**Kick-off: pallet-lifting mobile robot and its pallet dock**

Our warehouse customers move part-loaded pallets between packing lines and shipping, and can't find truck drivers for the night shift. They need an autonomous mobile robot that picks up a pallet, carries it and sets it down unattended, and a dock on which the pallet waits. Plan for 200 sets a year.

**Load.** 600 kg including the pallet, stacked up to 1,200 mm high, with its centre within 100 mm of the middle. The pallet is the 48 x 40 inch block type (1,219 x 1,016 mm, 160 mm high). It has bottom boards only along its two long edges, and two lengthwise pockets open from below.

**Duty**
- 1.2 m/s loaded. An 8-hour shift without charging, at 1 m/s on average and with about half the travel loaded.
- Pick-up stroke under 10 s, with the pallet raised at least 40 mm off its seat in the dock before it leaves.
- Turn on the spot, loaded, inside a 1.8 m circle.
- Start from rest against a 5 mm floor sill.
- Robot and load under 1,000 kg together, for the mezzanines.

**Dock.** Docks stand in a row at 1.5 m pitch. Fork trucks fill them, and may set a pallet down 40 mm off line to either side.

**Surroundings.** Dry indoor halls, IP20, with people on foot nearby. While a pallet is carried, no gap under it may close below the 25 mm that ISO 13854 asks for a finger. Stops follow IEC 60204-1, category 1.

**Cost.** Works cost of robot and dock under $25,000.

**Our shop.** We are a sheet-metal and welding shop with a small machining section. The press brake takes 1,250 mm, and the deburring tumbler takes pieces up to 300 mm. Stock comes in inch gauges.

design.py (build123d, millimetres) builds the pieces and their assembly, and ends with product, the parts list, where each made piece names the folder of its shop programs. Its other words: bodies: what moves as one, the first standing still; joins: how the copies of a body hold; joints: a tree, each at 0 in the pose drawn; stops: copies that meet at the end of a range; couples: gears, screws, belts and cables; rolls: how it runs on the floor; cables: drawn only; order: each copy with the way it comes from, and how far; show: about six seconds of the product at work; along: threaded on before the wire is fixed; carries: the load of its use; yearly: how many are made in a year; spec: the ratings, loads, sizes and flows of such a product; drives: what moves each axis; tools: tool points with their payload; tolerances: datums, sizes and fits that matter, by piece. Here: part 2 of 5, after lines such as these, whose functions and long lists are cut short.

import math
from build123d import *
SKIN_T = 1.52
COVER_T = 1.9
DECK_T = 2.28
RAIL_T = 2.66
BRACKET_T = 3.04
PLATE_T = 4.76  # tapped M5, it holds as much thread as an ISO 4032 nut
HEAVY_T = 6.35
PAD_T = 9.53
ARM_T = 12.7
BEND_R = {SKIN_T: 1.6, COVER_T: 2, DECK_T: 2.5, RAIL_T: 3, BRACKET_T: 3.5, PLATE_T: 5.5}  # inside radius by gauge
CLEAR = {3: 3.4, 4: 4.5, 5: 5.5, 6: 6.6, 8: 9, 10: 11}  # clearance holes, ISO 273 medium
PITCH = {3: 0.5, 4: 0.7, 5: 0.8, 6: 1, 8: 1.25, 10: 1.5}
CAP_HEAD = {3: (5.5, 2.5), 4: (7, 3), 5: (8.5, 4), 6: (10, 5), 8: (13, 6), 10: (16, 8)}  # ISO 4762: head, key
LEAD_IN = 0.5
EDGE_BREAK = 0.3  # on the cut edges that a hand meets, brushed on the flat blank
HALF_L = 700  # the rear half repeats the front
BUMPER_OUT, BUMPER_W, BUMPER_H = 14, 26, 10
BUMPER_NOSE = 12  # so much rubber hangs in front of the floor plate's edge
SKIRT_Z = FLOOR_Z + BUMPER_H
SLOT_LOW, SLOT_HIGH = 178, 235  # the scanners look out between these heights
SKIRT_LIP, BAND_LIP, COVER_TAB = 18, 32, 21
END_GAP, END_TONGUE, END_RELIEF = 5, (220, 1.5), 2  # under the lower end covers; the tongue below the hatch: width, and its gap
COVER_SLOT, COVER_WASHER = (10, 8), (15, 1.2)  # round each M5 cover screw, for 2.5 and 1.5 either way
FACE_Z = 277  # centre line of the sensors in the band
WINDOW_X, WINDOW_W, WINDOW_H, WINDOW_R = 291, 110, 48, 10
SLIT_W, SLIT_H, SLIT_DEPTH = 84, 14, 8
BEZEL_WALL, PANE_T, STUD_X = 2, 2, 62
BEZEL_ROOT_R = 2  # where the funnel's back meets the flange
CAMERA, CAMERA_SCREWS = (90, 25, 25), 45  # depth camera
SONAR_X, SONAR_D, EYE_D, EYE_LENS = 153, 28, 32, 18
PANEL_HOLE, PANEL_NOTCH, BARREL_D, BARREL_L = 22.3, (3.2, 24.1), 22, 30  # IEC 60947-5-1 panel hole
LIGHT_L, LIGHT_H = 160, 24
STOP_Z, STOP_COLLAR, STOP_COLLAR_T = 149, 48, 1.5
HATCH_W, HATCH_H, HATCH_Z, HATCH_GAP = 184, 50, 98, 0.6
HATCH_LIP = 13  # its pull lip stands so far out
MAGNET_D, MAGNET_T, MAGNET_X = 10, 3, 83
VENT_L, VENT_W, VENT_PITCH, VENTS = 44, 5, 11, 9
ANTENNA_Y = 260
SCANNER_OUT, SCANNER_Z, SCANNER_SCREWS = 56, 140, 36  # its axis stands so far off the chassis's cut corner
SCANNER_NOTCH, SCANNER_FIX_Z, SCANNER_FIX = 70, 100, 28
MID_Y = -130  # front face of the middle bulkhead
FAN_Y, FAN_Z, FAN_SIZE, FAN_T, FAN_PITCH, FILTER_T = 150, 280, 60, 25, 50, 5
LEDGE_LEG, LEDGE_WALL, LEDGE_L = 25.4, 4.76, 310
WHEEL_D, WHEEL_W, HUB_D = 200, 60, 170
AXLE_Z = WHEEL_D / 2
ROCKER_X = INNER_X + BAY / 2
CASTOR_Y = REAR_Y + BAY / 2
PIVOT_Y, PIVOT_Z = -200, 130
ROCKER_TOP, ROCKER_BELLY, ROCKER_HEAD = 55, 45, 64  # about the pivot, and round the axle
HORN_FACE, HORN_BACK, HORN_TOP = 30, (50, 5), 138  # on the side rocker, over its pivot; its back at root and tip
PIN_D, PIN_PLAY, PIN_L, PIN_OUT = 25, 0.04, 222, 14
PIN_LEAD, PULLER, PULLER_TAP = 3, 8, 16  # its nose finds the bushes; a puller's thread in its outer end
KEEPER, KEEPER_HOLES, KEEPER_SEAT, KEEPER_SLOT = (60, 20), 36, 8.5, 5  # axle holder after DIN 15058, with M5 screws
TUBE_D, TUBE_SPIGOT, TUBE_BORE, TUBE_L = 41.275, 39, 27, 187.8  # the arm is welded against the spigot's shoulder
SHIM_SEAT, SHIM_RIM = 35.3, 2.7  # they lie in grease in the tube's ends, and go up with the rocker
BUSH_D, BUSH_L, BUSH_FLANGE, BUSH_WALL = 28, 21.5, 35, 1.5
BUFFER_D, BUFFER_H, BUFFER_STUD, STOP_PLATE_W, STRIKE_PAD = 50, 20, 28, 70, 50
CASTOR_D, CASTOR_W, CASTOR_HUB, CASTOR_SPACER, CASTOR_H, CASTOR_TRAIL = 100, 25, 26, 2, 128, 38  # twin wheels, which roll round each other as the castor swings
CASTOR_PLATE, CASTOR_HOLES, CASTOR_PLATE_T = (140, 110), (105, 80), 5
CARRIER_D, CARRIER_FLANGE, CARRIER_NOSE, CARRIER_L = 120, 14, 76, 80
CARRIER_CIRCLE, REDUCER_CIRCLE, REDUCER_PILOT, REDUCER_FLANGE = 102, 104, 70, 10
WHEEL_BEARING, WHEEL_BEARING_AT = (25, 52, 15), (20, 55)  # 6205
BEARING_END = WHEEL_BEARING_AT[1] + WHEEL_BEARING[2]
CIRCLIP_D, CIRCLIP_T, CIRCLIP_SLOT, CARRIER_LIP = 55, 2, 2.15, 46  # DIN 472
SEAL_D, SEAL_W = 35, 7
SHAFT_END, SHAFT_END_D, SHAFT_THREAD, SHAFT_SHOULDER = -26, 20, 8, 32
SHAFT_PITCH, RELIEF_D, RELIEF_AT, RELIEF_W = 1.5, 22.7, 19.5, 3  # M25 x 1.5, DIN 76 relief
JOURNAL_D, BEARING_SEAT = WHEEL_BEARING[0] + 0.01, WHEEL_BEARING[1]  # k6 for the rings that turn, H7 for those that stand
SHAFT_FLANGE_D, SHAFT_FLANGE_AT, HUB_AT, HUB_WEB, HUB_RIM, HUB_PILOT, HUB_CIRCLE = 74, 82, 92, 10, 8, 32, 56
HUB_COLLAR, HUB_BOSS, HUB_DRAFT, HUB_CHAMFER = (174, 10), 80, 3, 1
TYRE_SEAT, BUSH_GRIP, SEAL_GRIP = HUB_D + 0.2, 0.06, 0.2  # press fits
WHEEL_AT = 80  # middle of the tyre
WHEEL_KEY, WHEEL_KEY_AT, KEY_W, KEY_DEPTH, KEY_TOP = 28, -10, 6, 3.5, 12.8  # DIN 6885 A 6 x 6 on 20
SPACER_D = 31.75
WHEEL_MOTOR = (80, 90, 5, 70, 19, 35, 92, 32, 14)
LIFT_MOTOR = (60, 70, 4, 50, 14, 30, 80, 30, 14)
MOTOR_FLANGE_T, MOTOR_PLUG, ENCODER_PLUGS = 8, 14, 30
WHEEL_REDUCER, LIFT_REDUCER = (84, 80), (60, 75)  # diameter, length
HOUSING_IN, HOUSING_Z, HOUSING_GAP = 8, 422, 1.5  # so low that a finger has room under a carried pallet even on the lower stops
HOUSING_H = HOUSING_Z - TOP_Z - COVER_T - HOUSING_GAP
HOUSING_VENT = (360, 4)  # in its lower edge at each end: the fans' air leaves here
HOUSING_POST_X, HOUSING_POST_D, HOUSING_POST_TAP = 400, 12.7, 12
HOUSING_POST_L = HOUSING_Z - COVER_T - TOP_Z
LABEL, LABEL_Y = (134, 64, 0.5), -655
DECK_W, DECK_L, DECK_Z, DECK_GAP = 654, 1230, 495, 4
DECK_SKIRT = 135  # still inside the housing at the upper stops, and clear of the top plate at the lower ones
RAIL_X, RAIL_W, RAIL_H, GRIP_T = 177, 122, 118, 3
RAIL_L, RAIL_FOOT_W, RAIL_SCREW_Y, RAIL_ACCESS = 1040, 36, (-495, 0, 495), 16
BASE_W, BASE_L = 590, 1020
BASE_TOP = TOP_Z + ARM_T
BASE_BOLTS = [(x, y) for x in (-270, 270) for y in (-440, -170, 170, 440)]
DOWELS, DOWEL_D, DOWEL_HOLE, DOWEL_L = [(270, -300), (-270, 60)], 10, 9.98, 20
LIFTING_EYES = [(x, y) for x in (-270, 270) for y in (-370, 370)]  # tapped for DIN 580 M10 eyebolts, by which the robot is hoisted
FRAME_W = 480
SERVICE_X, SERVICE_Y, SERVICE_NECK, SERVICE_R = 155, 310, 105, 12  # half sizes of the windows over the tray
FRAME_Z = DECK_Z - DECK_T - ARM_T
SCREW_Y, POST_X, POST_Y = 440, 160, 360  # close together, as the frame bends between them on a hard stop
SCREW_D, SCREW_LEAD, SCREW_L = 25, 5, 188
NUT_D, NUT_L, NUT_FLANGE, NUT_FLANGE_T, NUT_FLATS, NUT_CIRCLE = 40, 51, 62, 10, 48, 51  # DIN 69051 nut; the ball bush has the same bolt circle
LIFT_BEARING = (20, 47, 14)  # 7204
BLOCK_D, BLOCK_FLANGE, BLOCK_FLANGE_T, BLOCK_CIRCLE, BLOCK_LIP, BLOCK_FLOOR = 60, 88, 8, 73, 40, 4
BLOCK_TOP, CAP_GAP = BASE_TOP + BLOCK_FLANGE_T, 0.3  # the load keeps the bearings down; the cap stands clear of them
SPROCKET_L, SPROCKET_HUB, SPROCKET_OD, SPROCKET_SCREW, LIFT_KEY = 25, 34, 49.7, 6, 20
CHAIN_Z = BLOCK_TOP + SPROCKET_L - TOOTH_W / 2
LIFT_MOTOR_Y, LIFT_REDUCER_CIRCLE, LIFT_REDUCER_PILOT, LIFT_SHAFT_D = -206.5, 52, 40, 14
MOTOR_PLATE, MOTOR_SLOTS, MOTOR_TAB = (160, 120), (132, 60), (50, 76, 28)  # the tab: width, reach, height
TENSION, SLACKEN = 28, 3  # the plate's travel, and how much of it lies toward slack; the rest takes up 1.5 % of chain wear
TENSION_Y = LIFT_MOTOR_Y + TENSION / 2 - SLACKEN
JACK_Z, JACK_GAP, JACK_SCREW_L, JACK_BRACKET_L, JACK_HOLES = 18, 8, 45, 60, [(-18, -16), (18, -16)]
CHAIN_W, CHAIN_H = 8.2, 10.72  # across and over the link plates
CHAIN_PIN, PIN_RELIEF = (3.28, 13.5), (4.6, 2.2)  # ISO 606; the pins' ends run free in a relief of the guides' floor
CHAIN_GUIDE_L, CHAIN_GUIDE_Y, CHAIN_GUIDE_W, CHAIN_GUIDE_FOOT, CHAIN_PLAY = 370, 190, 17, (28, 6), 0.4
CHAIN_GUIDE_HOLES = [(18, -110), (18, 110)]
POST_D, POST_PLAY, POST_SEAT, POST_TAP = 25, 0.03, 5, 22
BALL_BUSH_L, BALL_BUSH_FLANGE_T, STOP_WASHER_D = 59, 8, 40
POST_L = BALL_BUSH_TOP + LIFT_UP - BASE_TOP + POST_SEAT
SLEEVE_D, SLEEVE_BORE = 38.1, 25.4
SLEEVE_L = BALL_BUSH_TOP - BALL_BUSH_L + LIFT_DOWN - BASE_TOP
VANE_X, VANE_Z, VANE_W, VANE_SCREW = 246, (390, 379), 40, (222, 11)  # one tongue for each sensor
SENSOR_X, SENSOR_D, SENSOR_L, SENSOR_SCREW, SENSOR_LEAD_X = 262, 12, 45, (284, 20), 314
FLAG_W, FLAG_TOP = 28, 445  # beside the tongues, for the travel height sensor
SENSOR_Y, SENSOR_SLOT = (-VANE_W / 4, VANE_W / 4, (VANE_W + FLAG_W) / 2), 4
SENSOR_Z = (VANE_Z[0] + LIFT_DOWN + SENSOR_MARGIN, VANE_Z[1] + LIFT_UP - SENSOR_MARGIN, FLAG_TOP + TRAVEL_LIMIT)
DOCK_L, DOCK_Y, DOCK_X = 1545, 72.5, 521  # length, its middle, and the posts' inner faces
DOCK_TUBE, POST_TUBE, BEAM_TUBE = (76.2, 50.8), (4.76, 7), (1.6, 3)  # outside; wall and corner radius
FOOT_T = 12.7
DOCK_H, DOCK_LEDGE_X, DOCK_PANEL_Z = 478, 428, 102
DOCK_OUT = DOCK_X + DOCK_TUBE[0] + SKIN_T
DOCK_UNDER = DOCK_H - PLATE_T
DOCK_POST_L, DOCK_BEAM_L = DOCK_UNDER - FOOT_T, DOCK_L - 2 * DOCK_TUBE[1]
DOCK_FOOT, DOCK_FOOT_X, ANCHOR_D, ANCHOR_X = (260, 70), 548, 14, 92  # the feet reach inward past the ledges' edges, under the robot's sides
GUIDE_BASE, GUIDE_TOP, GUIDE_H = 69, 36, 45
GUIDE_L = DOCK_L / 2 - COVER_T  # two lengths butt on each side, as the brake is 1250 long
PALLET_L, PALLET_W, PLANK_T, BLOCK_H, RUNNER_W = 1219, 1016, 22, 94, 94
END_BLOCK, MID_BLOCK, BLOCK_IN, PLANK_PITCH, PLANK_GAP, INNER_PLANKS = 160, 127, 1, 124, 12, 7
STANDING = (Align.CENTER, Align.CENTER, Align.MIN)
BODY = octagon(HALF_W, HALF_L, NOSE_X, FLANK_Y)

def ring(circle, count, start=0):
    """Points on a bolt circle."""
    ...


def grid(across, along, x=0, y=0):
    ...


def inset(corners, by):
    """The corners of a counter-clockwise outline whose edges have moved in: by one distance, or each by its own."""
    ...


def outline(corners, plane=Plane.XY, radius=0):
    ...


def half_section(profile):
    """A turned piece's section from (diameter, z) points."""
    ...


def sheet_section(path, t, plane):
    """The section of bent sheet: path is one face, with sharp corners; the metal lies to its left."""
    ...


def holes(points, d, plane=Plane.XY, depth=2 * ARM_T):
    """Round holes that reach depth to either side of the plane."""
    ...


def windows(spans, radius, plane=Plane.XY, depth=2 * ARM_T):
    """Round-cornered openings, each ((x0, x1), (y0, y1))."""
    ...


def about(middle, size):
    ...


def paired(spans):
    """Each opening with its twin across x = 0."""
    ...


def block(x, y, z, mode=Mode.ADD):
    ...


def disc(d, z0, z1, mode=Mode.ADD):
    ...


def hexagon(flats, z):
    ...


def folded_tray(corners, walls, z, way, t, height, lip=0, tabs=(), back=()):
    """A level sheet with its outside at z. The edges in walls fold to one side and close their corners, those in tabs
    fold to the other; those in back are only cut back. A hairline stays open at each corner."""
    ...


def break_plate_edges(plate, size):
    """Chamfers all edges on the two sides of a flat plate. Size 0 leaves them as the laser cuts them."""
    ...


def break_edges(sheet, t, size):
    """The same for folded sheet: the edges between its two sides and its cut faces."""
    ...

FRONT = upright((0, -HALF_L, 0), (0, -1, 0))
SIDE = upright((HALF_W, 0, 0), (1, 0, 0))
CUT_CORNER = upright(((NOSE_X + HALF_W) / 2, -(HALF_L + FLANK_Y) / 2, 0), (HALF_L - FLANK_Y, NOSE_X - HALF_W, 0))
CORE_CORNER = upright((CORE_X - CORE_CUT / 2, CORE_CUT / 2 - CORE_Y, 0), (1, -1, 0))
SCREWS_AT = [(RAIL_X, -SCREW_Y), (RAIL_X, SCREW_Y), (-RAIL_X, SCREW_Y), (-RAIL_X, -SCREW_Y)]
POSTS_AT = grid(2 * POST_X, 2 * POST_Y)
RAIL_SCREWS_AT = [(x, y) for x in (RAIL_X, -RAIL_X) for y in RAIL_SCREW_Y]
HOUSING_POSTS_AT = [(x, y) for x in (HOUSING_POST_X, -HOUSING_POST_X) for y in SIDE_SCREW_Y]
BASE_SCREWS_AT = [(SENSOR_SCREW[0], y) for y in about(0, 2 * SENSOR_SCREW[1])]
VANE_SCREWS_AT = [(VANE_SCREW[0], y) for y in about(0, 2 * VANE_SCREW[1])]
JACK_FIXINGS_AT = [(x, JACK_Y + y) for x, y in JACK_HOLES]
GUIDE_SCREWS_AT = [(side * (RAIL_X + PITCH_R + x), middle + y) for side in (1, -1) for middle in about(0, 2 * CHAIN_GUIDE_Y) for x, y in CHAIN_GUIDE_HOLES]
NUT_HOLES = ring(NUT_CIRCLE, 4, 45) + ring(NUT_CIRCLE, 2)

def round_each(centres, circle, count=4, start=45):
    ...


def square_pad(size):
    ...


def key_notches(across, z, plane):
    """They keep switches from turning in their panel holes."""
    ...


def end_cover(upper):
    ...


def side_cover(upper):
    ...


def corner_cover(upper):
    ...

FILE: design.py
def make_lower_end_cover(edge_break=EDGE_BREAK):
    """In front it takes stop button and hatch, at the rear the charging socket and the charging contacts."""
    root = SKIRT_Z + END_GAP + BEND_R[COVER_T] + COVER_T + END_RELIEF
    with BuildPart() as cover:
        end_cover(upper=False)
        block(about(0, END_TONGUE[0] + 2 * END_RELIEF), (-HALF_L, SKIRT_LIP - HALF_L), (SKIRT_Z, root), Mode.SUBTRACT)
        block(about(0, END_TONGUE[0]), (-HALF_L, COVER_T - HALF_L), (SKIRT_Z + END_TONGUE[1], root))
        holes([(0, STOP_Z)], PANEL_HOLE, FRONT)
        windows([(about(0, HATCH_W), about(HATCH_Z, HATCH_H))], 1, FRONT)
        break_edges(cover, COVER_T, edge_break)
    return cover.part


def make_upper_end_cover(edge_break=EDGE_BREAK):
    with BuildPart() as cover:
        end_cover(upper=True)
        holes([(x, FACE_Z) for x in (-SONAR_X, 0, SONAR_X)], PANEL_HOLE, FRONT)
        key_notches([0], FACE_Z, FRONT)  # for the reset button
        break_edges(cover, COVER_T, edge_break)
    return cover.part


def make_lower_side_cover(edge_break=EDGE_BREAK):
    with BuildPart() as cover:
        side_cover(upper=False)
        break_edges(cover, COVER_T, edge_break)
    return cover.part


def make_upper_side_cover(edge_break=EDGE_BREAK):
    with BuildPart() as cover:
        side_cover(upper=True)
        with BuildSketch(SIDE):
            with Locations((-FAN_Y, FAN_Z), (FAN_Y, FAN_Z)):
                with GridLocations(VENT_PITCH, 0, VENTS, 1):
                    SlotOverall(VENT_L, VENT_W, rotation=90)
        extrude(amount=-COVER_T, mode=Mode.SUBTRACT)
        holes([(ANTENNA_Y, FACE_Z)], PANEL_HOLE, SIDE)
        break_edges(cover, COVER_T, edge_break)
    return cover.part


def make_scanner_corner_cover(edge_break=EDGE_BREAK):
    with BuildPart() as cover:
        corner_cover(upper=False)
        with BuildSketch(Plane(CORE_CORNER.origin + (0, 0, SLOT_LOW), x_dir=CORE_CORNER.z_dir, z_dir=(0, 0, 1))):
            with Locations((SCANNER_OUT / 2, 0)):
                SlotCenterToCenter(SCANNER_OUT, SCANNER_NOTCH)
        extrude(amount=-COVER_T, mode=Mode.SUBTRACT)
        break_edges(cover, COVER_T, edge_break)
    return cover.part


def make_plain_corner_cover(edge_break=EDGE_BREAK):
    with BuildPart() as cover:
        corner_cover(upper=False)
        mirror(about=Plane.YZ, mode=Mode.REPLACE)
        break_edges(cover, COVER_T, edge_break)
    return cover.part


def make_stop_corner_cover(edge_break=EDGE_BREAK):
    """The rear stop button sits on this cut corner, inside the robot's length and width and clear of the charger."""
    with BuildPart() as cover:
        corner_cover(upper=False)
        holes([(0, STOP_Z)], PANEL_HOLE, CUT_CORNER)
        mirror(about=Plane.YZ, mode=Mode.REPLACE)
        break_edges(cover, COVER_T, edge_break)
    return cover.part


def upper_corner():
    corner_cover(upper=True)
    windows([(about(WINDOW_X, WINDOW_W + 0.4), about(FACE_Z, WINDOW_H + 0.4))], WINDOW_R + 0.2, FRONT, COVER_T)
    holes([(x, FACE_Z) for x in about(WINDOW_X, 2 * STUD_X)], 3, FRONT, COVER_T)
    windows([(about(0, LIGHT_L + 0.6), about(FACE_Z, LIGHT_H + 0.6))], 3, CUT_CORNER, COVER_T + 0.1)


def make_upper_left_corner_cover(edge_break=EDGE_BREAK):
    with BuildPart() as cover:
        upper_corner()
        break_edges(cover, COVER_T, edge_break)
    return cover.part


def make_upper_right_corner_cover(edge_break=EDGE_BREAK):
    with BuildPart() as cover:
        upper_corner()
        mirror(about=Plane.YZ, mode=Mode.REPLACE)
        break_edges(cover, COVER_T, edge_break)
    return cover.part


BUMPER_LINE = inset(BODY, BUMPER_NOSE - BUMPER_OUT)
# Inward and upward from the floor plate's upper edge:
BUMPER_SECTION = [(-BUMPER_NOSE, -PLATE_T), (0, -PLATE_T), (0, 0), (BUMPER_W - BUMPER_NOSE, 0), (BUMPER_W - BUMPER_NOSE, BUMPER_H), (-BUMPER_NOSE, BUMPER_H)]


def bumper_cut(edge):
    """Length along the floor plate's edge, and the mitres at both ends, of the strip on that edge of the body."""
    ways = [BUMPER_LINE[(k + 1) % 8] - BUMPER_LINE[k % 8] for k in (edge - 1, edge, edge + 1)]
    return ways[1].length, ways[0].get_angle(ways[1]) / 2, ways[1].get_angle(ways[2]) / 2


def bumper(edge):
    length, *mitres = bumper_cut(edge)
    start, end = [BUMPER_W * math.tan(math.radians(m)) for m in mitres]
    with BuildPart() as strip:
        extrude(outline(BUMPER_SECTION, Plane.YZ.offset(length / 2)), length, both=True)
        extrude(outline([(-start, -BUMPER_W), (length + end, -BUMPER_W), (length - end, BUMPER_W), (start, BUMPER_W)]), 2 * BUMPER_H, both=True, mode=Mode.INTERSECT)
    return strip.part


def make_end_bumper():
    return bumper(0)


def make_corner_bumper():
    return bumper(1)


def make_side_bumper():
    return bumper(2)


def make_mirrored_corner_bumper():
    return bumper(3)


def make_hatch():
    """Finger and thumb take it by the lip at one end and peel it off its magnets."""
    x = HATCH_W / 2 - HATCH_GAP
    with BuildPart() as hatch:
        extrude(sheet_section([(-x, -COVER_T), (x, -COVER_T), (x, HATCH_LIP)], COVER_T, Plane.XZ), HATCH_H / 2 - HATCH_GAP, both=True)
        fillet(hatch.edges().filter_by(Axis.Z).group_by(Axis.X)[0] + hatch.edges().filter_by(Axis.X).group_by(Axis.Z)[-1], 3)
    return hatch.part


def make_hatch_frame():
    with BuildPart() as frame:
        with BuildSketch():
            RectangleRounded(HATCH_W + 30, HATCH_H + 12, 3)
            RectangleRounded(2 * MAGNET_X - 22, HATCH_H - 6, 3, mode=Mode.SUBTRACT)
            with GridLocations(2 * MAGNET_X, 0, 2, 1):
                Circle(MAGNET_D / 2 + 0.1, mode=Mode.SUBTRACT)
        extrude(amount=-BRACKET_T)
    return frame.part


BEZEL_BACK = COVER_T + BEZEL_WALL
PANE_AT = SLIT_DEPTH + BEZEL_WALL
CAMERA_BACK = PANE_AT + PANE_T + 0.5 + CAMERA[2]
BEZEL_W, BEZEL_H = 2 * STUD_X + 12, WINDOW_H + 8


def rounded_loft(*sections, mode=Mode.ADD):
    """A loft through (width, height, corner radius, z) sections."""
    faces = []
    for w, h, r, z in sections:
        with BuildSketch(Plane.XY.offset(z)) as sketch:
            RectangleRounded(w, h, r)
        faces.append(sketch.sketch)
    loft(faces, ruled=True, mode=mode)


def make_camera_bezel():
    """Flush with the cover at z = 0; a funnel leads in to the camera's slit."""
    with BuildPart() as bezel:
        with BuildSketch(Plane.XY.offset(-COVER_T)):
            RectangleRounded(BEZEL_W, BEZEL_H, 4)
        extrude(amount=-BEZEL_WALL)
        with BuildSketch():
            RectangleRounded(WINDOW_W, WINDOW_H, WINDOW_R)
        extrude(amount=-COVER_T)
        rounded_loft((SLIT_W + 14, SLIT_H + 22, 8, -BEZEL_BACK), (SLIT_W + 8, SLIT_H + 8, 5, -PANE_AT))
        flange_back = bezel.faces().filter_by(Plane.XY).sort_by(Axis.Z)[1]
        fillet(flange_back.inner_wires()[0].edges(), BEZEL_ROOT_R)
        rounded_loft((WINDOW_W - 6, WINDOW_H - 6, WINDOW_R - 3, 0), (SLIT_W, SLIT_H, 3, -SLIT_DEPTH), mode=Mode.SUBTRACT)
        windows([(about(0, SLIT_W), about(0, SLIT_H))], 3)
        holes([(x, 0) for x in about(0, 2 * STUD_X)], CLEAR[3] + 0.2)
    return bezel.part


def make_camera_window():
    with BuildPart() as pane:
        with BuildSketch():
            RectangleRounded(SLIT_W + 8, SLIT_H + 8, 5)
        extrude(amount=-PANE_T)
    return pane.part


def make_camera_bracket():
    leg, toe = CAMERA[0] / 2 + 5, STUD_X + 6
    path = [(toe, -BEZEL_BACK), (leg, -BEZEL_BACK), (leg, -CAMERA_BACK), (-leg, -CAMERA_BACK), (-leg, -BEZEL_BACK), (-toe, -BEZEL_BACK)]
    with BuildPart() as bracket:
        extrude(sheet_section(path, SKIN_T, Plane.XZ), 14, both=True)
        holes([(x, 0) for x in about(0, 2 * STUD_X)], CLEAR[3] + 0.2)
        holes([(x, 0) for x in about(0, CAMERA_SCREWS)], CLEAR[3], Plane.XY.offset(-CAMERA_BACK))
        holes([(0, 0)], 14, Plane.XY.offset(-CAMERA_BACK))
    return bracket.part


# ================================================================ rockers and wheels
PAD_TOP = CASTOR_H + PAD_T - PIVOT_Z


def castor_end(x):
    """A rocker's outline over the castor that lies x before its pivot."""
    return [(-x + 25, ROCKER_TOP), (-x - 62, PAD_TOP + 22), (-x - 62, PAD_TOP), (-x + 72, PAD_TOP), (-55, -ROCKER_BELLY)]


def make_side_rocker(edge_break=EDGE_BREAK):
    """The pivot lies at the origin, the drive wheel toward +x. For a change of motor it is unplugged from below and, with the pin drawn, drops out whole."""
    x, y = -PIVOT_Y, AXLE_Z - PIVOT_Z
    head = [(55, -ROCKER_BELLY), (x - 40, y - ROCKER_HEAD), (x + ROCKER_HEAD, y - ROCKER_HEAD), (x + ROCKER_HEAD, y + ROCKER_HEAD), (x - 20, y + ROCKER_HEAD), (MID_Y - PIVOT_Y + 20, ROCKER_TOP)]
    horn = [(HORN_BACK[0], ROCKER_TOP), (HORN_BACK[1], HORN_TOP), (-HORN_FACE, HORN_TOP), (-HORN_FACE, ROCKER_TOP)]
    with BuildPart() as rocker:
        with BuildSketch() as sketch:
            Polygon(*castor_end(CASTOR_Y + PIVOT_Y), *head, *horn, align=None)
            fillet([sketch.vertices().sort_by_distance(root)[0] for root in (horn[0], horn[3])], 15)
            fillet(sketch.vertices().group_by(Axis.X)[-1], 40)
        extrude(amount=ARM_T / 2, both=True)
        holes([(0, 0)], TUBE_SPIGOT + 0.3)
        holes([(x, y)], CARRIER_NOSE + 0.4)
        break_plate_edges(rocker, edge_break)
        holes(round_each([(x, y)], CARRIER_CIRCLE), CLEAR[8])
    return rocker.part


def make_cross_rocker(edge_break=EDGE_BREAK):
    half = castor_end(ROCKER_X)
    with BuildPart() as rocker:
        extrude(outline(half + [(-x, y) for x, y in half[::-1]]), ARM_T / 2, both=True)
        holes([(0, 0)], TUBE_SPIGOT + 0.3)
        break_plate_edges(rocker, edge_break)
    return rocker.part


def make_strike_pad():
    """Lies on the arm's edge and meets the buffer's whole face."""
    return square_pad(STRIKE_PAD)


def make_castor_pad():
    with BuildPart() as pad:
        with BuildSketch():
            RectangleRounded(*CASTOR_PLATE, 10)
        extrude(amount=PAD_T)
        holes(grid(*CASTOR_HOLES), 10)
    return pad.part


TUBE_END = TUBE_L / 2 + SHIM_RIM
TUBE_SEAT = [(SHIM_SEAT, TUBE_END), (SHIM_SEAT, TUBE_L / 2), (BUSH_D + 3, TUBE_L / 2), (BUSH_D, TUBE_L / 2 - BUSH_WALL), (BUSH_D, TUBE_L / 2 - BUSH_L - 1),
             (TUBE_BORE, TUBE_L / 2 - BUSH_L - 1.5)]
TUBE_OUTSIDE = [(TUBE_SPIGOT - 2 * LEAD_IN, -TUBE_END), (TUBE_SPIGOT, LEAD_IN - TUBE_END), (TUBE_SPIGOT, ARM_T / 2), (TUBE_D, ARM_T / 2)]


def make_pivot_tube():
    with BuildPart() as tube:
        revolve(half_section([*TUBE_OUTSIDE, (TUBE_D, TUBE_END), *TUBE_SEAT, *[(d, -z) for d, z in TUBE_SEAT[::-1]]]), Axis.Z)
    return tube.part


def make_pivot_pin():
    """The keeper's slot begins at z = 0, on the outside of the chassis."""
    with BuildPart() as pin:
        disc(PIN_D - PIN_PLAY, PIN_OUT - PIN_L, PIN_OUT)
        chamfer(pin.edges().sort_by(Axis.Z)[-1], 1)
        chamfer(pin.edges().sort_by(Axis.Z)[0], PIN_LEAD)
        disc(PULLER, PIN_OUT - PULLER_TAP, PIN_OUT, Mode.SUBTRACT)
        block(about(0, PIN_D), (KEEPER_SEAT, PIN_D), about(PLATE_T / 2, KEEPER_SLOT), Mode.SUBTRACT)
    return pin.part


def make_keeper_plate():
    with BuildPart() as keeper:
        with BuildSketch():
            RectangleRounded(*KEEPER, 3)
        extrude(amount=PLATE_T)
        holes([(x, 0) for x in about(0, KEEPER_HOLES)], CLEAR[5])
    return keeper.part


SEAL_FLOOR = CARRIER_L - SEAL_W - 0.5
CARRIER_OUTSIDE = [(CARRIER_NOSE - 2, CARRIER_L), (CARRIER_NOSE, CARRIER_L - 1), (CARRIER_NOSE, CARRIER_FLANGE), (CARRIER_D, CARRIER_FLANGE), (CARRIER_D, 0)]
CARRIER_BORE = [(REDUCER_PILOT + 1, 0), (REDUCER_PILOT, LEAD_IN), (REDUCER_PILOT, 5), (WHEEL_BEARING[1] + 2, 5), (BEARING_SEAT, 6),
                (BEARING_SEAT, BEARING_END), (CARRIER_LIP, BEARING_END)]
CARRIER_SEAL_SEAT = [(WHEEL_BEARING[1] + 1, CARRIER_L), (WHEEL_BEARING[1], CARRIER_L - 1), (WHEEL_BEARING[1], SEAL_FLOOR), (CARRIER_LIP, SEAL_FLOOR)]


def make_wheel_carrier():
    """Holds the wheel's bearings and seal, and centres the reducer."""
    with BuildPart() as carrier:
        revolve(half_section(CARRIER_OUTSIDE + CARRIER_BORE + CARRIER_SEAL_SEAT[::-1]), Axis.Z)
        disc(CIRCLIP_D, WHEEL_BEARING_AT[0] - CIRCLIP_SLOT, WHEEL_BEARING_AT[0], Mode.SUBTRACT)
        holes(ring(CARRIER_CIRCLE, 4, 45), 8)
        holes(ring(REDUCER_CIRCLE, 4), 6)
    return carrier.part


SHAFT_STEM = [(SHAFT_END_D - 2, SHAFT_END), (SHAFT_END_D - 0.02, SHAFT_END + 1), (SHAFT_END_D - 0.02, SHAFT_THREAD), (WHEEL_BEARING[0] - 2, SHAFT_THREAD),
              (WHEEL_BEARING[0], SHAFT_THREAD + 1), (WHEEL_BEARING[0], RELIEF_AT + 1), (JOURNAL_D, RELIEF_AT + 2), (JOURNAL_D, BEARING_END),
              (SHAFT_SHOULDER, BEARING_END), (SHAFT_SHOULDER, BEARING_END + 1),
              (SEAL_D, BEARING_END + 3.5), (SEAL_D, SHAFT_FLANGE_AT), (SHAFT_FLANGE_D, SHAFT_FLANGE_AT), (SHAFT_FLANGE_D, HUB_AT)]
SHAFT_NOSE = [(HUB_PILOT - 2, HUB_AT + HUB_WEB - 1), (HUB_PILOT - 0.04, HUB_AT + HUB_WEB - 2), (HUB_PILOT - 0.04, HUB_AT), (SHAFT_FLANGE_D, HUB_AT)]


def key_seat(length, z, radius):
    """A DIN 6885 keyway toward +y."""
    with BuildSketch(Plane((0, radius - KEY_DEPTH, z), x_dir=(0, 0, 1), z_dir=(0, 1, 0))) as sketch:
        SlotOverall(length, KEY_W)
    extrude(sketch.sketch, KEY_W, mode=Mode.SUBTRACT)


def make_wheel_shaft():
    with BuildPart() as shaft:
        revolve(half_section([(0, SHAFT_END), *SHAFT_STEM, *SHAFT_NOSE[-2::-1], (0, SHAFT_NOSE[0][1])]), Axis.Z)
        disc(SHAFT_SHOULDER, RELIEF_AT, RELIEF_AT + RELIEF_W, Mode.SUBTRACT)
        disc(RELIEF_D, RELIEF_AT, RELIEF_AT + RELIEF_W)
        key_seat(WHEEL_KEY, WHEEL_KEY_AT, SHAFT_END_D / 2)
        holes(ring(HUB_CIRCLE, 6), 8, Plane.XY.offset(HUB_AT))
    return shaft.part


SPACER_L = WHEEL_BEARING_AT[1] - WHEEL_BEARING_AT[0] - WHEEL_BEARING[2]
SPACER_BORE = WHEEL_BEARING[0] + 0.2


def bush_shape(outside, bore, length):
    with BuildPart() as bush:
        disc(outside, 0, length)
        disc(bore, 0, length, Mode.SUBTRACT)
    return bush.part


def make_bearing_spacer():
    return bush_shape(SPACER_D, SPACER_BORE, SPACER_L)


HUB_IN, HUB_OUT = about(WHEEL_AT, WHEEL_W)
HUB_DISH, HUB_END, HUB_FACE = HUB_D - 2 * HUB_RIM, HUB_IN - HUB_COLLAR[1], HUB_AT + HUB_WEB
HUB_SEAT = [(HUB_D - 2, HUB_OUT), (TYRE_SEAT, HUB_OUT - 2), (TYRE_SEAT, HUB_IN), (HUB_COLLAR[0], HUB_IN)]  # the tyre stops on the collar
HUB_BORE = [(HUB_PILOT + 1, HUB_AT), (HUB_PILOT, HUB_AT + LEAD_IN), (HUB_PILOT, HUB_FACE)]


def hub_dish(mouth, face, stock=0):
    """A cast hollow, from the rim's end to the edge of the boss, whose face is turned; stock is left on both."""
    way = math.copysign(1, mouth - face)
    web, taper = face - way, 2 * math.tan(math.radians(HUB_DRAFT))
    root = HUB_DISH - taper * abs(mouth - web)
    return [(HUB_DISH + taper * stock, mouth + way * stock), (root + 5 * taper, web + 5 * way), (root - 10, web), (HUB_BOSS + 2, web), (HUB_BOSS - 2 * stock, face + way * stock)]


def make_wheel_hub():
    with BuildPart() as hub:
        revolve(half_section([*HUB_SEAT, (HUB_COLLAR[0], HUB_END), *hub_dish(HUB_END, HUB_AT), *HUB_BORE, *hub_dish(HUB_OUT, HUB_FACE)[::-1]]), Axis.Z)
        inner_end, *_, outer_end = hub.edges().filter_by(GeomType.CIRCLE).group_by(Axis.Z)
        chamfer([*inner_end, outer_end.sort_by(SortBy.RADIUS)[0]], HUB_CHAMFER)
        holes(ring(HUB_CIRCLE, 6), CLEAR[8], Plane.XY.offset(HUB_AT))
    return hub.part


# ================================================================ lift
SERVICE_REAR = [(SERVICE_X, SERVICE_Y), (SERVICE_NECK, SERVICE_Y), (SERVICE_NECK, SCREW_Y), (-SERVICE_NECK, SCREW_Y), (-SERVICE_NECK, SERVICE_Y), (-SERVICE_X, SERVICE_Y)]


def make_lift_base():
    with BuildPart() as base:
        with BuildSketch():
            RectangleRounded(BASE_W, BASE_L, 20)
        extrude(amount=ARM_T)
        extrude(outline([(x, MID_Y + 8) for x in about(0, 2 * SERVICE_X)] + SERVICE_REAR, radius=SERVICE_R), ARM_T, both=True, mode=Mode.SUBTRACT)
        windows([(about(0, 2 * SERVICE_NECK), (-470, -335)), (about(0, LIFT_REDUCER[0] + 24), about(TENSION_Y, 98)), *paired([((100, 185), (-310, -145))])], 12)
        holes(SCREWS_AT, BLOCK_D)
        holes(round_each(SCREWS_AT, BLOCK_CIRCLE), 6)
        holes(POSTS_AT, POST_D, Plane.XY.offset(ARM_T), POST_SEAT)
        holes(POSTS_AT + BASE_BOLTS, CLEAR[10])
        holes(DOWELS, DOWEL_HOLE)
        holes(LIFTING_EYES, 10)
        holes(grid(*MOTOR_SLOTS, 0, TENSION_Y), 8)
        holes(JACK_FIXINGS_AT, 6)
        holes(BASE_SCREWS_AT + GUIDE_SCREWS_AT, 5)
    return base.part


BLOCK_DEPTH = 2 * LIFT_BEARING[2]
BLOCK_L = BLOCK_DEPTH + BLOCK_FLOOR
BLOCK_OUTSIDE = [(BLOCK_D - 2, -BLOCK_L), (BLOCK_D - 0.04, 1 - BLOCK_L), (BLOCK_D - 0.04, -BLOCK_FLANGE_T), (BLOCK_FLANGE, -BLOCK_FLANGE_T), (BLOCK_FLANGE, CAP_GAP)]
BLOCK_BORE = [(LIFT_BEARING[1] + 1, CAP_GAP), (LIFT_BEARING[1], CAP_GAP - LEAD_IN), (LIFT_BEARING[1], -BLOCK_DEPTH), (BLOCK_LIP, -BLOCK_DEPTH), (BLOCK_LIP, -BLOCK_L)]


def make_bearing_block():
    with BuildPart() as housing:
        revolve(half_section(BLOCK_OUTSIDE + BLOCK_BORE), Axis.Z)
        holes(ring(BLOCK_CIRCLE, 4, 45), CLEAR[6], depth=BLOCK_FLANGE_T)
    return housing.part


def make_bearing_cap():
    with BuildPart() as cap:
        disc(BLOCK_FLANGE, 0, HEAVY_T)
        holes([(0, 0)], BLOCK_LIP)
        holes(ring(BLOCK_CIRCLE, 4, 45), CLEAR[6])
    return cap.part


def make_guide_post():
    with BuildPart() as post:
        disc(POST_D - POST_PLAY, 0, POST_L)
        chamfer(post.edges().filter_by(GeomType.CIRCLE), 1)
        disc(10, 0, POST_TAP, Mode.SUBTRACT)
        disc(10, POST_L - POST_TAP, POST_L, Mode.SUBTRACT)
    return post.part

def make_stop_sleeve():
    return bush_shape(SLEEVE_D, SLEEVE_BORE, SLEEVE_L)


def make_stop_washer():
    return bush_shape(STOP_WASHER_D, CLEAR[10], HEAVY_T)


def make_motor_plate():
    """The jack screw pushes on its tab and slides it in its slots to tension the chain."""
    width, reach, height = MOTOR_TAB
    with BuildPart() as plate:
        with BuildSketch():
            RectangleRounded(*MOTOR_PLATE, 8)
            with GridLocations(*MOTOR_SLOTS, 2, 2):
                SlotCenterToCenter(TENSION, CLEAR[8], rotation=90, mode=Mode.SUBTRACT)
        extrude(amount=PLATE_T)
        extrude(sheet_section([(-reach, height), (-reach, 0), (0, 0)], PLATE_T, Plane.YZ), width / 2, both=True)
        holes([(0, 0)], LIFT_REDUCER_PILOT + 0.3)
        holes(ring(LIFT_REDUCER_CIRCLE, 4, 45), CLEAR[5])
    return plate.part


def make_jack_bracket():
    """Equal angle with its heel on the x axis; the upright leg is tapped for the jack screw."""
    with BuildPart() as bracket:
        block(about(0, JACK_BRACKET_L), (0, LEDGE_LEG), (0, LEDGE_WALL))
        block(about(0, JACK_BRACKET_L), (0, LEDGE_WALL), (0, LEDGE_LEG))
        holes([(x, -y) for x, y in JACK_HOLES], CLEAR[6])
        holes([(0, JACK_Z)], 6, Plane.XZ)
    return bracket.part


def chain_guide_section():
    """Outward from the chain's pitch line, and up from the lift base."""
    wall, groove, (toe, foot) = CHAIN_GUIDE_W / 2, CHAIN_W / 2 + CHAIN_PLAY, CHAIN_GUIDE_FOOT
    floor, top = about(CHAIN_Z - BASE_TOP, CHAIN_H + 2 * CHAIN_PLAY)
    half = [(wall, top), (groove, top), (groove, floor), (PIN_RELIEF[0] / 2, floor), (PIN_RELIEF[0] / 2, floor - PIN_RELIEF[1])]
    return [(-wall, 0), (toe, 0), (toe, foot), (wall, foot), *half, *[(-x, z) for x, z in half[::-1]]]


def make_chain_guide():
    """The long runs of the chain lie on their link plates in its groove, in the plane of the teeth; the joining link's clip faces up."""
    with BuildPart() as guide:
        extrude(outline(chain_guide_section(), Plane.XZ), CHAIN_GUIDE_L / 2, both=True)
        holes(CHAIN_GUIDE_HOLES, CLEAR[6])
    return guide.part


def make_lift_frame():
    with BuildPart() as frame:
        with BuildSketch():
            RectangleRounded(FRAME_W, RAIL_L, 20)
        extrude(amount=ARM_T)
        extrude(outline(SERVICE_REAR + [(-x, -y) for x, y in SERVICE_REAR], radius=SERVICE_R), ARM_T, both=True, mode=Mode.SUBTRACT)
        holes(SCREWS_AT, NUT_D + 1)  # nuts and bushes find their places on screws and posts, and are then tightened from above
        holes(POSTS_AT, LINEAR_BALL_BUSH_D + 1)
        holes([(x + u, y + v) for x, y in SCREWS_AT for u, v in NUT_HOLES], 6)
        holes(round_each(POSTS_AT, NUT_CIRCLE) + VANE_SCREWS_AT, 5)
        holes(RAIL_SCREWS_AT, 8)
    return frame.part


def make_sensor_vane():
    """The short tongue covers the lower sensor at the bottom only; the long one covers the upper sensor everywhere but at the top.
    The flag covers the travel height sensor as long as a carried pallet keeps its travel height."""
    with BuildPart() as vane:
        extrude(sheet_section([(VANE_X, VANE_Z[1] - FRAME_Z), (VANE_X, 0), (VANE_SCREW[0] - 12, 0)], BRACKET_T, Plane.XZ), VANE_W / 2, both=True)
        block(about(VANE_X, VANE_W), (-VANE_W, 0), [z - FRAME_Z for z in VANE_Z], Mode.SUBTRACT)
        block((VANE_X - BRACKET_T, VANE_X), about(SENSOR_Y[2], FLAG_W), (VANE_Z[1] - FRAME_Z, FLAG_TOP - FRAME_Z))
        holes(VANE_SCREWS_AT, CLEAR[5])
    return vane.part


def make_sensor_bracket():
    path = [(SENSOR_X, SENSOR_Z[2] + 14 - BASE_TOP), (SENSOR_X, 0), (BASE_W / 2, 0)]
    with BuildPart() as bracket:
        extrude(sheet_section(path, SKIN_T, Plane.XZ), SENSOR_Y[2] + 14, both=True)
        holes(BASE_SCREWS_AT, CLEAR[5])
        with BuildSketch(Plane.YZ.offset(SENSOR_X)):  # the switching heights are set in these slots
            with Locations(*[(y, z - BASE_TOP) for y, z in zip(SENSOR_Y, SENSOR_Z)]):
                SlotCenterToCenter(SENSOR_SLOT, SENSOR_D + 0.3, rotation=90)
        extrude(amount=SKIN_T, mode=Mode.SUBTRACT)
    return bracket.part


def oblong(w, length):
    return [(-w / 2, -length / 2), (w / 2, -length / 2), (w / 2, length / 2), (-w / 2, length / 2)]


def make_lift_housing(edge_break=EDGE_BREAK):
    with BuildPart() as housing:
        folded_tray(inset(BODY, HOUSING_IN), range(8), 0, -1, COVER_T, HOUSING_H)
        windows([(about(0, HOUSING_VENT[0]), about(-HOUSING_H, 2 * HOUSING_VENT[1]))], 2, Plane.XZ, HALF_L)
        windows([(about(0, DECK_W + 2 * DECK_GAP), about(0, DECK_L + 2 * DECK_GAP))], 5)
        holes(HOUSING_POSTS_AT, CLEAR[5])
        break_edges(housing, COVER_T, edge_break)
    return housing.part


def make_housing_post():
    with BuildPart() as post:
        disc(HOUSING_POST_D, 0, HOUSING_POST_L)
        chamfer(post.edges().filter_by(GeomType.CIRCLE), LEAD_IN)
        disc(5, 0, HOUSING_POST_TAP, Mode.SUBTRACT)
        disc(5, HOUSING_POST_L - HOUSING_POST_TAP, HOUSING_POST_L, Mode.SUBTRACT)
    return post.part


def make_warning_plate():
    with BuildPart() as plate:
        with BuildSketch():
            RectangleRounded(*LABEL[:2], 4)
        extrude(amount=LABEL[2])
    return plate.part


def make_lift_deck(edge_break=EDGE_BREAK):
    with BuildPart() as deck:
        folded_tray(oblong(DECK_W, DECK_L), range(4), 0, -1, DECK_T, DECK_SKIRT)
        holes(SCREWS_AT, NUT_FLANGE + 4)  # under the rails
        holes(POSTS_AT, LINEAR_BALL_BUSH_FLANGE + 4)
        holes(RAIL_SCREWS_AT, CLEAR[8] + 1)
        break_edges(deck, DECK_T, edge_break)
    return deck.part


def make_pallet_rail(edge_break=EDGE_BREAK):
    """Enters a fork pocket of the pallet; the ball screws and posts rise into it."""
    with BuildPart() as rail:
        folded_tray(oblong(RAIL_W, RAIL_L), range(3), RAIL_H, -1, RAIL_T, RAIL_H)
        holes([(0, y) for y in RAIL_SCREW_Y], RAIL_ACCESS, Plane.XY.offset(RAIL_H))
        break_edges(rail, RAIL_T, edge_break)
    return rail.part


def make_rail_wall(edge_break=EDGE_BREAK):
    with BuildPart() as wall:  # the brake can't close so deep a channel: its inner wall is welded in
        with BuildSketch(Plane.YZ) as sketch:
            Rectangle(RAIL_L - 2 * RAIL_T, RAIL_H - RAIL_T, align=(Align.CENTER, Align.MIN))
            fillet(sketch.vertices().group_by(Axis.Y)[-1], BEND_R[RAIL_T] + 0.5)
        extrude(amount=RAIL_T)
        break_plate_edges(wall, edge_break)
    return wall.part


def make_rail_foot():
    with BuildPart() as foot:
        Box(RAIL_W - 2 * RAIL_T, RAIL_FOOT_W, PLATE_T, align=STANDING)
        holes([(0, 0)], CLEAR[8] + 1)
    return foot.part


def make_grip_pad():
    with BuildPart() as pad:
        with BuildSketch():
            RectangleRounded(RAIL_W - 14, RAIL_L - 14, 8)
        extrude(amount=GRIP_T)
        holes([(0, y) for y in RAIL_SCREW_Y], HOLE_PLUG_HEAD + 2)
    return pad.part


# ================================================================ dock
def dock_tube(length, wall, radius):
    with BuildPart() as tube:
        with BuildSketch():
            RectangleRounded(*DOCK_TUBE, radius)
            RectangleRounded(*[size - 2 * wall for size in DOCK_TUBE], radius - wall, mode=Mode.SUBTRACT)
        extrude(amount=length)
    return tube.part


def make_dock_post():
    return dock_tube(DOCK_POST_L, *POST_TUBE)


def make_dock_beam():
    return dock_tube(DOCK_BEAM_L, *BEAM_TUBE)


def make_dock_panel(edge_break=EDGE_BREAK):
    with BuildPart() as panel:
        Box(DOCK_L, DOCK_UNDER - DOCK_PANEL_Z, SKIN_T, align=(Align.CENTER, Align.MIN, Align.MIN))
        break_plate_edges(panel, edge_break)
    return panel.part


def make_dock_ledge(edge_break=EDGE_BREAK):
    with BuildPart() as ledge:
        block((DOCK_LEDGE_X - DOCK_OUT, 0), about(0, DOCK_L), (0, PLATE_T))
        fillet(ledge.edges().filter_by(Axis.Z).group_by(Axis.X)[0], 5)
        break_plate_edges(ledge, edge_break)
    return ledge.part


def make_dock_foot():
    """A full pallet that lands on the guide's slope bends it with 370 N m at the post: 200 MPa.
    With the load 100 off centre and friction only 0.3 it is about 560 N m: 300 MPa, under the steel's 355."""
    with BuildPart() as foot:
        with BuildSketch():
            RectangleRounded(*DOCK_FOOT, 2)
        extrude(amount=FOOT_T)
        holes([(ANCHOR_X, 0)], ANCHOR_D)  # for an M12 floor anchor
        holes([(DOCK_X + DOCK_TUBE[0] / 2 - DOCK_FOOT_X, 0)], 10)  # vents the post
    return foot.part


GUIDE_SECTION = [(0, 0), (0, GUIDE_H), (-GUIDE_TOP, GUIDE_H), (-GUIDE_BASE, 0)]


def make_dock_guide(edge_break=EDGE_BREAK):
    """Its slope centres a pallet that is set down askew."""
    slope = Vector(GUIDE_TOP - GUIDE_BASE, -GUIDE_H).normalized()
    toe = Vector(GUIDE_SECTION[3]) - slope * COVER_T * slope.X / slope.Y  # the slope's lower edge stands on the ledge
    with BuildPart() as guide:
        extrude(sheet_section([*GUIDE_SECTION[:3], toe], COVER_T, Plane.XZ), GUIDE_L / 2, both=True)
        break_edges(guide, COVER_T, edge_break)
    return guide.part


def make_guide_cap():
    with BuildPart() as cap:
        extrude(outline(GUIDE_SECTION, Plane.XZ), COVER_T / 2, both=True)
    return cap.part


def make_pallet():
    """Bought block pallet, 48 x 40 inches, open underneath. The rails enter its pockets, so dock and lift take no pallet with bottom cross boards."""
    runners = (-(PALLET_W - RUNNER_W) / 2, 0, (PALLET_W - RUNNER_W) / 2)
    top, end_plank = 2 * PLANK_T + BLOCK_H, (PALLET_L - INNER_PLANKS * PLANK_PITCH - PLANK_GAP) / 2
    with BuildPart() as pallet:
        with Locations((runners[0], 0, 0), (runners[2], 0, 0), *[(x, 0, top - PLANK_T) for x in runners]):
            Box(RUNNER_W, PALLET_L, PLANK_T, align=STANDING)
        with Locations(*[(x, y, PLANK_T) for x in runners for y in about(0, PALLET_L - END_BLOCK)]):
            Box(RUNNER_W - 2 * BLOCK_IN, END_BLOCK, BLOCK_H, align=STANDING)
        with Locations(*[(x, 0, PLANK_T) for x in runners]):
            Box(RUNNER_W - 2 * BLOCK_IN, MID_BLOCK, BLOCK_H, align=STANDING)
        with BuildSketch(Plane.XY.offset(top)):
            with GridLocations(0, PLANK_PITCH, 1, INNER_PLANKS):
                Rectangle(PALLET_W, PLANK_PITCH - PLANK_GAP)
            with GridLocations(0, PALLET_L - end_plank, 1, 2):
                Rectangle(PALLET_W, end_plank)
        extrude(amount=PLANK_T)
    return pallet.part


# ================================================================ bought: fasteners
def shank(d, length):
    return [(0, -length), (d - PITCH[d], -length), (d, PITCH[d] / 2 - length), (d, 0)]


def make_cap_screw(d, length):
    head, key = CAP_HEAD[d]
    with BuildPart() as screw:
        revolve(half_section([*shank(d, length), (head, 0), (head, 0.9 * d), (head - 0.2 * d, d), (0, d)]), Axis.Z)
        extrude(hexagon(key, d), -0.55 * d, mode=Mode.SUBTRACT)
    return screw.part


def make_button_screw(length):
    """ISO 7380, M5."""
    with BuildPart() as screw:
        revolve(half_section([*shank(5, length), (9.5, 0), (9.5, 0.4), (8.6, 1.1), (6.6, 2.1), (3.8, 2.75), (0, 2.75)]), Axis.Z)
        extrude(hexagon(3, 2.75), -1.7, mode=Mode.SUBTRACT)
    return screw.part


def make_cover_screw():
    """Its captive washer bears on z = 0."""
    with BuildPart() as screw:
        with Locations((0, 0, COVER_WASHER[1])):
            add(make_button_screw(8))
        disc(COVER_WASHER[0], 0, COVER_WASHER[1])
    return screw.part


def make_set_screw(d, length):
    with BuildPart() as screw:
        revolve(half_section([*shank(d, length), (0, 0)]), Axis.Z)
        extrude(hexagon(d / 2, 0), -0.4 * d, mode=Mode.SUBTRACT)
    return screw.part


def make_hexagon_nut(d, flats, height):
    with BuildPart() as nut:
        extrude(hexagon(flats, 0), height)
        disc(d, 0, height, Mode.SUBTRACT)
    return nut.part


def make_nylon_nut():
    """ISO 10511, M3."""
    with BuildPart() as nut:
        extrude(hexagon(5.5, 0), 2.4)
        disc(5, 2.4, 4)
        disc(3, 0, 4, Mode.SUBTRACT)
    return nut.part


def make_slotted_nut(d, outside, height):
    """DIN 981; it bears on the inner ring at z = 0."""
    with BuildPart() as nut:
        revolve(half_section([(d, 0), (outside - 6, 0), (outside, 1.7), (outside, height), (d, height)]), Axis.Z)
        with PolarLocations(outside / 2, 4):
            Box(4, 5, 3 * height, mode=Mode.SUBTRACT)
    return nut.part


def make_pin(d, length, edge):
    with BuildPart() as pin:
        disc(d, 0, length)
        chamfer(pin.edges().filter_by(GeomType.CIRCLE), edge)
    return pin.part


def make_washer(d, outside, t):
    return bush_shape(outside, d, t)


def make_key(length):
    with BuildPart() as key:
        with BuildSketch():
            SlotOverall(length, KEY_W)
        extrude(amount=KEY_W)
    return key.part


def make_circlip():
    with BuildPart() as clip:
        disc(CIRCLIP_D, 0, CIRCLIP_T)
        disc(CIRCLIP_D - 9.4, 0, CIRCLIP_T, Mode.SUBTRACT)
        block(about(0, 7.6), (-CIRCLIP_D, 0), (0, CIRCLIP_T), Mode.SUBTRACT)
        holes([(x, 2.9 - CIRCLIP_D / 2 + 0.6) for x in about(0, 13)], 2.5)
    return clip.part


# ================================================================ bought: running gear and drives
def make_inner_ring(bore, outside, width):
    with BuildPart() as race:
        add(bush_shape(bore + 0.32 * (outside - bore), bore, width))
        chamfer(race.edges().filter_by(GeomType.CIRCLE).group_by(SortBy.RADIUS)[0], 0.6)
    return race.part


def make_outer_ring(bore, outside, width):
    """With its balls and shields, which lie back from the faces."""
    inside, lip = bore + 0.32 * (outside - bore) + 0.1, outside - 0.3 * (outside - bore)
    with BuildPart() as race:
        revolve(half_section([(lip, 0), (outside - 1, 0), (outside, 0.5), (outside, width - 0.5), (outside - 1, width), (lip, width),
                              (lip, width - 1), (inside, width - 1), (inside, 1), (lip, 1)]), Axis.Z)
    return race.part


def make_shaft_seal():
    """The air side lies on z = 0."""
    outside = WHEEL_BEARING[1] + SEAL_GRIP
    with BuildPart() as seal:
        revolve(half_section([(SEAL_D + 2, 0), (outside, 0), (outside, SEAL_W), (outside - 4, SEAL_W), (outside - 4, 1.5), (SEAL_D + 5, 1.5),
                              (SEAL_D + 4, 6), (SEAL_D, 5.5), (SEAL_D, 4.5), (SEAL_D + 2, 3)]), Axis.Z)
    return seal.part


def make_pivot_bush():
    with BuildPart() as bush:
        disc(BUSH_FLANGE, 0, BUSH_WALL)
        disc(BUSH_D + BUSH_GRIP, BUSH_WALL - BUSH_L, 0)
        disc(PIN_D, -BUSH_L, BUSH_WALL, Mode.SUBTRACT)
    return bush.part


def make_buffer():
    with BuildPart() as buffer:
        disc(BUFFER_D, 0, BUFFER_H)
        disc(10, -BUFFER_STUD, 0)
    return buffer.part


def make_tyre():
    """Tread and steel band are drawn as one"""
    with BuildPart() as tyre:
        disc(WHEEL_D, HUB_IN, HUB_OUT)
        fillet(tyre.edges().filter_by(GeomType.CIRCLE), 5)
        disc(HUB_D, HUB_IN, HUB_OUT, Mode.SUBTRACT)
    return tyre.part


CASTOR_AXLE = Location((-CASTOR_TRAIL, 0, CASTOR_D / 2 - CASTOR_H), (90, 0, 0))
CASTOR_CROWN, CASTOR_LEG = -16, 4


def make_castor_plate():
    with BuildPart() as plate:
        with BuildSketch():
            RectangleRounded(*CASTOR_PLATE, 10)
        extrude(amount=-CASTOR_PLATE_T)
        holes(grid(*CASTOR_HOLES), CLEAR[10])
        disc(70, -CASTOR_PLATE_T, -10)  # upper ball race
        disc(16, -10, CASTOR_CROWN - CASTOR_LEG - 0.1)  # king pin
        disc(26, CASTOR_CROWN - CASTOR_LEG - 0.1, CASTOR_CROWN - CASTOR_LEG - 4)
    return plate.part


def make_castor_fork():
    inside = 2 * CASTOR_HUB + CASTOR_SPACER
    with BuildPart() as fork:
        extrude(outline([(36, CASTOR_CROWN), (-40, CASTOR_CROWN), (-CASTOR_TRAIL - 14, CASTOR_D / 2 - CASTOR_H - 13), (-CASTOR_TRAIL + 12, CASTOR_D / 2 - CASTOR_H - 13), (36, CASTOR_CROWN - 12)], Plane.XZ, 3),
                inside / 2 + CASTOR_LEG, both=True)
        block(about(0, 2 * CASTOR_D), about(0, inside), (-CASTOR_H, CASTOR_CROWN - CASTOR_LEG), Mode.SUBTRACT)
        disc(70, CASTOR_CROWN, -10.1)  # lower ball race
        disc(16.1, 0, CASTOR_CROWN - CASTOR_LEG, Mode.SUBTRACT)
        with Locations(CASTOR_AXLE):
            Cylinder(6, inside + 2 * CASTOR_LEG)
            Cylinder(10, CASTOR_SPACER)
        for side in (-1, 1):  # the axle's riveted heads
            with BuildSketch(Plane(CASTOR_AXLE).offset(side * (inside / 2 + CASTOR_LEG))):
                Circle(8)
            extrude(amount=side * 3)
    return fork.part


def make_castor_wheel():
    with BuildPart() as wheel:
        with Locations(CASTOR_AXLE):
            Cylinder(CASTOR_D / 2, CASTOR_W)
        fillet(wheel.edges().filter_by(GeomType.CIRCLE), 5)
        with Locations(CASTOR_AXLE):
            Cylinder(16, CASTOR_HUB - 0.1)
            Cylinder(6.05, 2 * CASTOR_W, mode=Mode.SUBTRACT)
    return wheel.part


def eight_sided(flats, z):
    with BuildSketch(Plane.XY.offset(z)) as sketch:
        RegularPolygon(flats / 2, 8, major_radius=False, rotation=22.5)
    return sketch.sketch


def square_flange(size, z0, z1):
    with BuildSketch(Plane.XY.offset(z0)) as sketch:
        RectangleRounded(size, size, size / 12)
    extrude(sketch.sketch, z1 - z0)


def make_motor_stator(size, circle, screw, spigot, shaft, shaft_l, case, brake, encoder):
    """The flange's face lies on z = 0, the shaft points along +z, the plugs stand toward +y."""
    with BuildPart() as stator:
        square_flange(size, -MOTOR_FLANGE_T, 0)
        extrude(eight_sided(size, -MOTOR_FLANGE_T), MOTOR_FLANGE_T - case)
        disc(spigot - 0.04, 0, 3)
        block(about(0, 26), (size / 2, size / 2 + MOTOR_PLUG), (4 - case, 26 - case))
        holes(ring(circle, 4, 45), CLEAR[screw], depth=MOTOR_FLANGE_T)
        disc(0.55 * size + 1, -14, 12 - case, Mode.SUBTRACT)
        disc(shaft + 0.1, 3, -14, Mode.SUBTRACT)
        disc(12.1, -14, -case, Mode.SUBTRACT)
    return stator.part


def make_motor_rotor(size, circle, screw, spigot, shaft, shaft_l, case, brake, encoder):
    with BuildPart() as rotor:
        disc(shaft, -14.1, shaft_l)
        disc(0.55 * size, -14.1, 12.1 - case)
        disc(12, -case - brake - encoder / 2, 12.1 - case)
        block(about(0, 5), (0, shaft / 2 + 2), (8, shaft_l - 3))  # key
    return rotor.part


def make_motor_brake(size, circle, screw, spigot, shaft, shaft_l, case, brake, encoder):
    with BuildPart() as housing:
        extrude(eight_sided(size - 2, -case), -brake)
        block(about(0, 18), (size / 4, size / 2 + MOTOR_PLUG), about(-case - brake / 2, 12))
        disc(12.4, -case, -case - brake, Mode.SUBTRACT)
    return housing.part


def make_motor_encoder(size, circle, screw, spigot, shaft, shaft_l, case, brake, encoder):
    z = -case - brake
    with BuildPart() as cap:
        disc(size - 12, z, z - encoder)
        block(about(0, ENCODER_PLUGS), (size / 4, size / 2 + MOTOR_PLUG), (z, z - encoder))
        disc(12.4, z, z - encoder + 4, Mode.SUBTRACT)
    return cap.part


def reducer_case(d, length, motor, output):
    """The output face lies on z = 0; the motor's flange sits on the far end."""
    size, circle, screw, spigot, shaft = motor[:5]
    disc(d, 0, -length)
    square_flange(size, -length, 12 - length)
    holes(ring(circle, 4, 45), screw, Plane.XY.offset(-length), 12)
    disc(spigot, -length, 4 - length, Mode.SUBTRACT)
    disc(shaft + 13.1, -length, -40, Mode.SUBTRACT)
    disc(d - 16, -30, -40.2, Mode.SUBTRACT)
    disc(output + 0.1, 10, -30, Mode.SUBTRACT)


def make_wheel_reducer_case():
    with BuildPart() as case:
        disc(CARRIER_D - 2, 0, -REDUCER_FLANGE)
        disc(REDUCER_PILOT - 0.04, 0, 4)
        reducer_case(*WHEEL_REDUCER, WHEEL_MOTOR, 35)
        holes(ring(REDUCER_CIRCLE, 4), CLEAR[6], depth=REDUCER_FLANGE)
    return case.part


def make_wheel_reducer_output():
    """Planet carrier with a hollow, keyed shaft."""
    with BuildPart() as output:
        disc(35, 4, -30.1)
        disc(WHEEL_REDUCER[0] - 18, -30.1, -40)
        disc(SHAFT_END_D, 4, SHAFT_END - 2, Mode.SUBTRACT)
        block(about(0, KEY_W), (0, KEY_TOP), (SHAFT_END - 2, 4), Mode.SUBTRACT)
    return output.part


def make_lift_reducer_case():
    with BuildPart() as case:
        disc(LIFT_REDUCER_PILOT, 0, 3)
        reducer_case(*LIFT_REDUCER, LIFT_MOTOR, 17)
        holes(ring(LIFT_REDUCER_CIRCLE, 4, 45), 5, depth=12)
    return case.part


def make_lift_reducer_output():
    top = BLOCK_FLANGE_T + SPROCKET_L
    with BuildPart() as output:
        disc(LIFT_SHAFT_D, BLOCK_FLANGE_T, top + 2)
        disc(17, BLOCK_FLANGE_T, -30.1)
        disc(LIFT_REDUCER[0] - 18, -30.1, -40)
        block(about(0, 5), (0, LIFT_SHAFT_D / 2 + 2), (BLOCK_FLANGE_T + 2, top - 2))  # key
    return output.part


def make_reducer_input(length, motor):
    """The sun wheel's hub, keyed to the motor's shaft."""
    shaft, shaft_l = motor[4:6]
    with BuildPart() as hub:
        disc(shaft + 13, 5 - length, -40.3)
        disc(shaft, -length, shaft_l - length, Mode.SUBTRACT)
        block(about(0, 5), (0, shaft / 2 + 2.3), (-length, shaft_l - length), Mode.SUBTRACT)
    return hub.part


JOURNAL_L = SPROCKET_L + BLOCK_DEPTH


def make_ball_screw():
    """The shoulder that bears on the sprocket lies on z = 0."""
    with BuildPart() as screw:
        disc(SCREW_D, 0, SCREW_L)
        disc(LIFT_BEARING[0], 0, -JOURNAL_L - 9)
        chamfer(screw.edges().group_by(Axis.Z)[0] + screw.edges().group_by(Axis.Z)[-1], 1)
        key_seat(LIFT_KEY, -SPROCKET_L / 2, LIFT_BEARING[0] / 2)
    return screw.part


def make_ball_nut():
    """Its flange's end face lies on z = 0; the body passes down through the frame."""
    with BuildPart() as nut:
        disc(NUT_FLANGE, 0, -NUT_FLANGE_T)
        block(about(0, NUT_FLANGE), about(0, NUT_FLATS), (0, -NUT_FLANGE_T), Mode.INTERSECT)
        disc(NUT_D, 0, -NUT_L)
        disc(SCREW_D, 0, -NUT_L, Mode.SUBTRACT)
        holes(NUT_HOLES, CLEAR[6])
    return nut.part
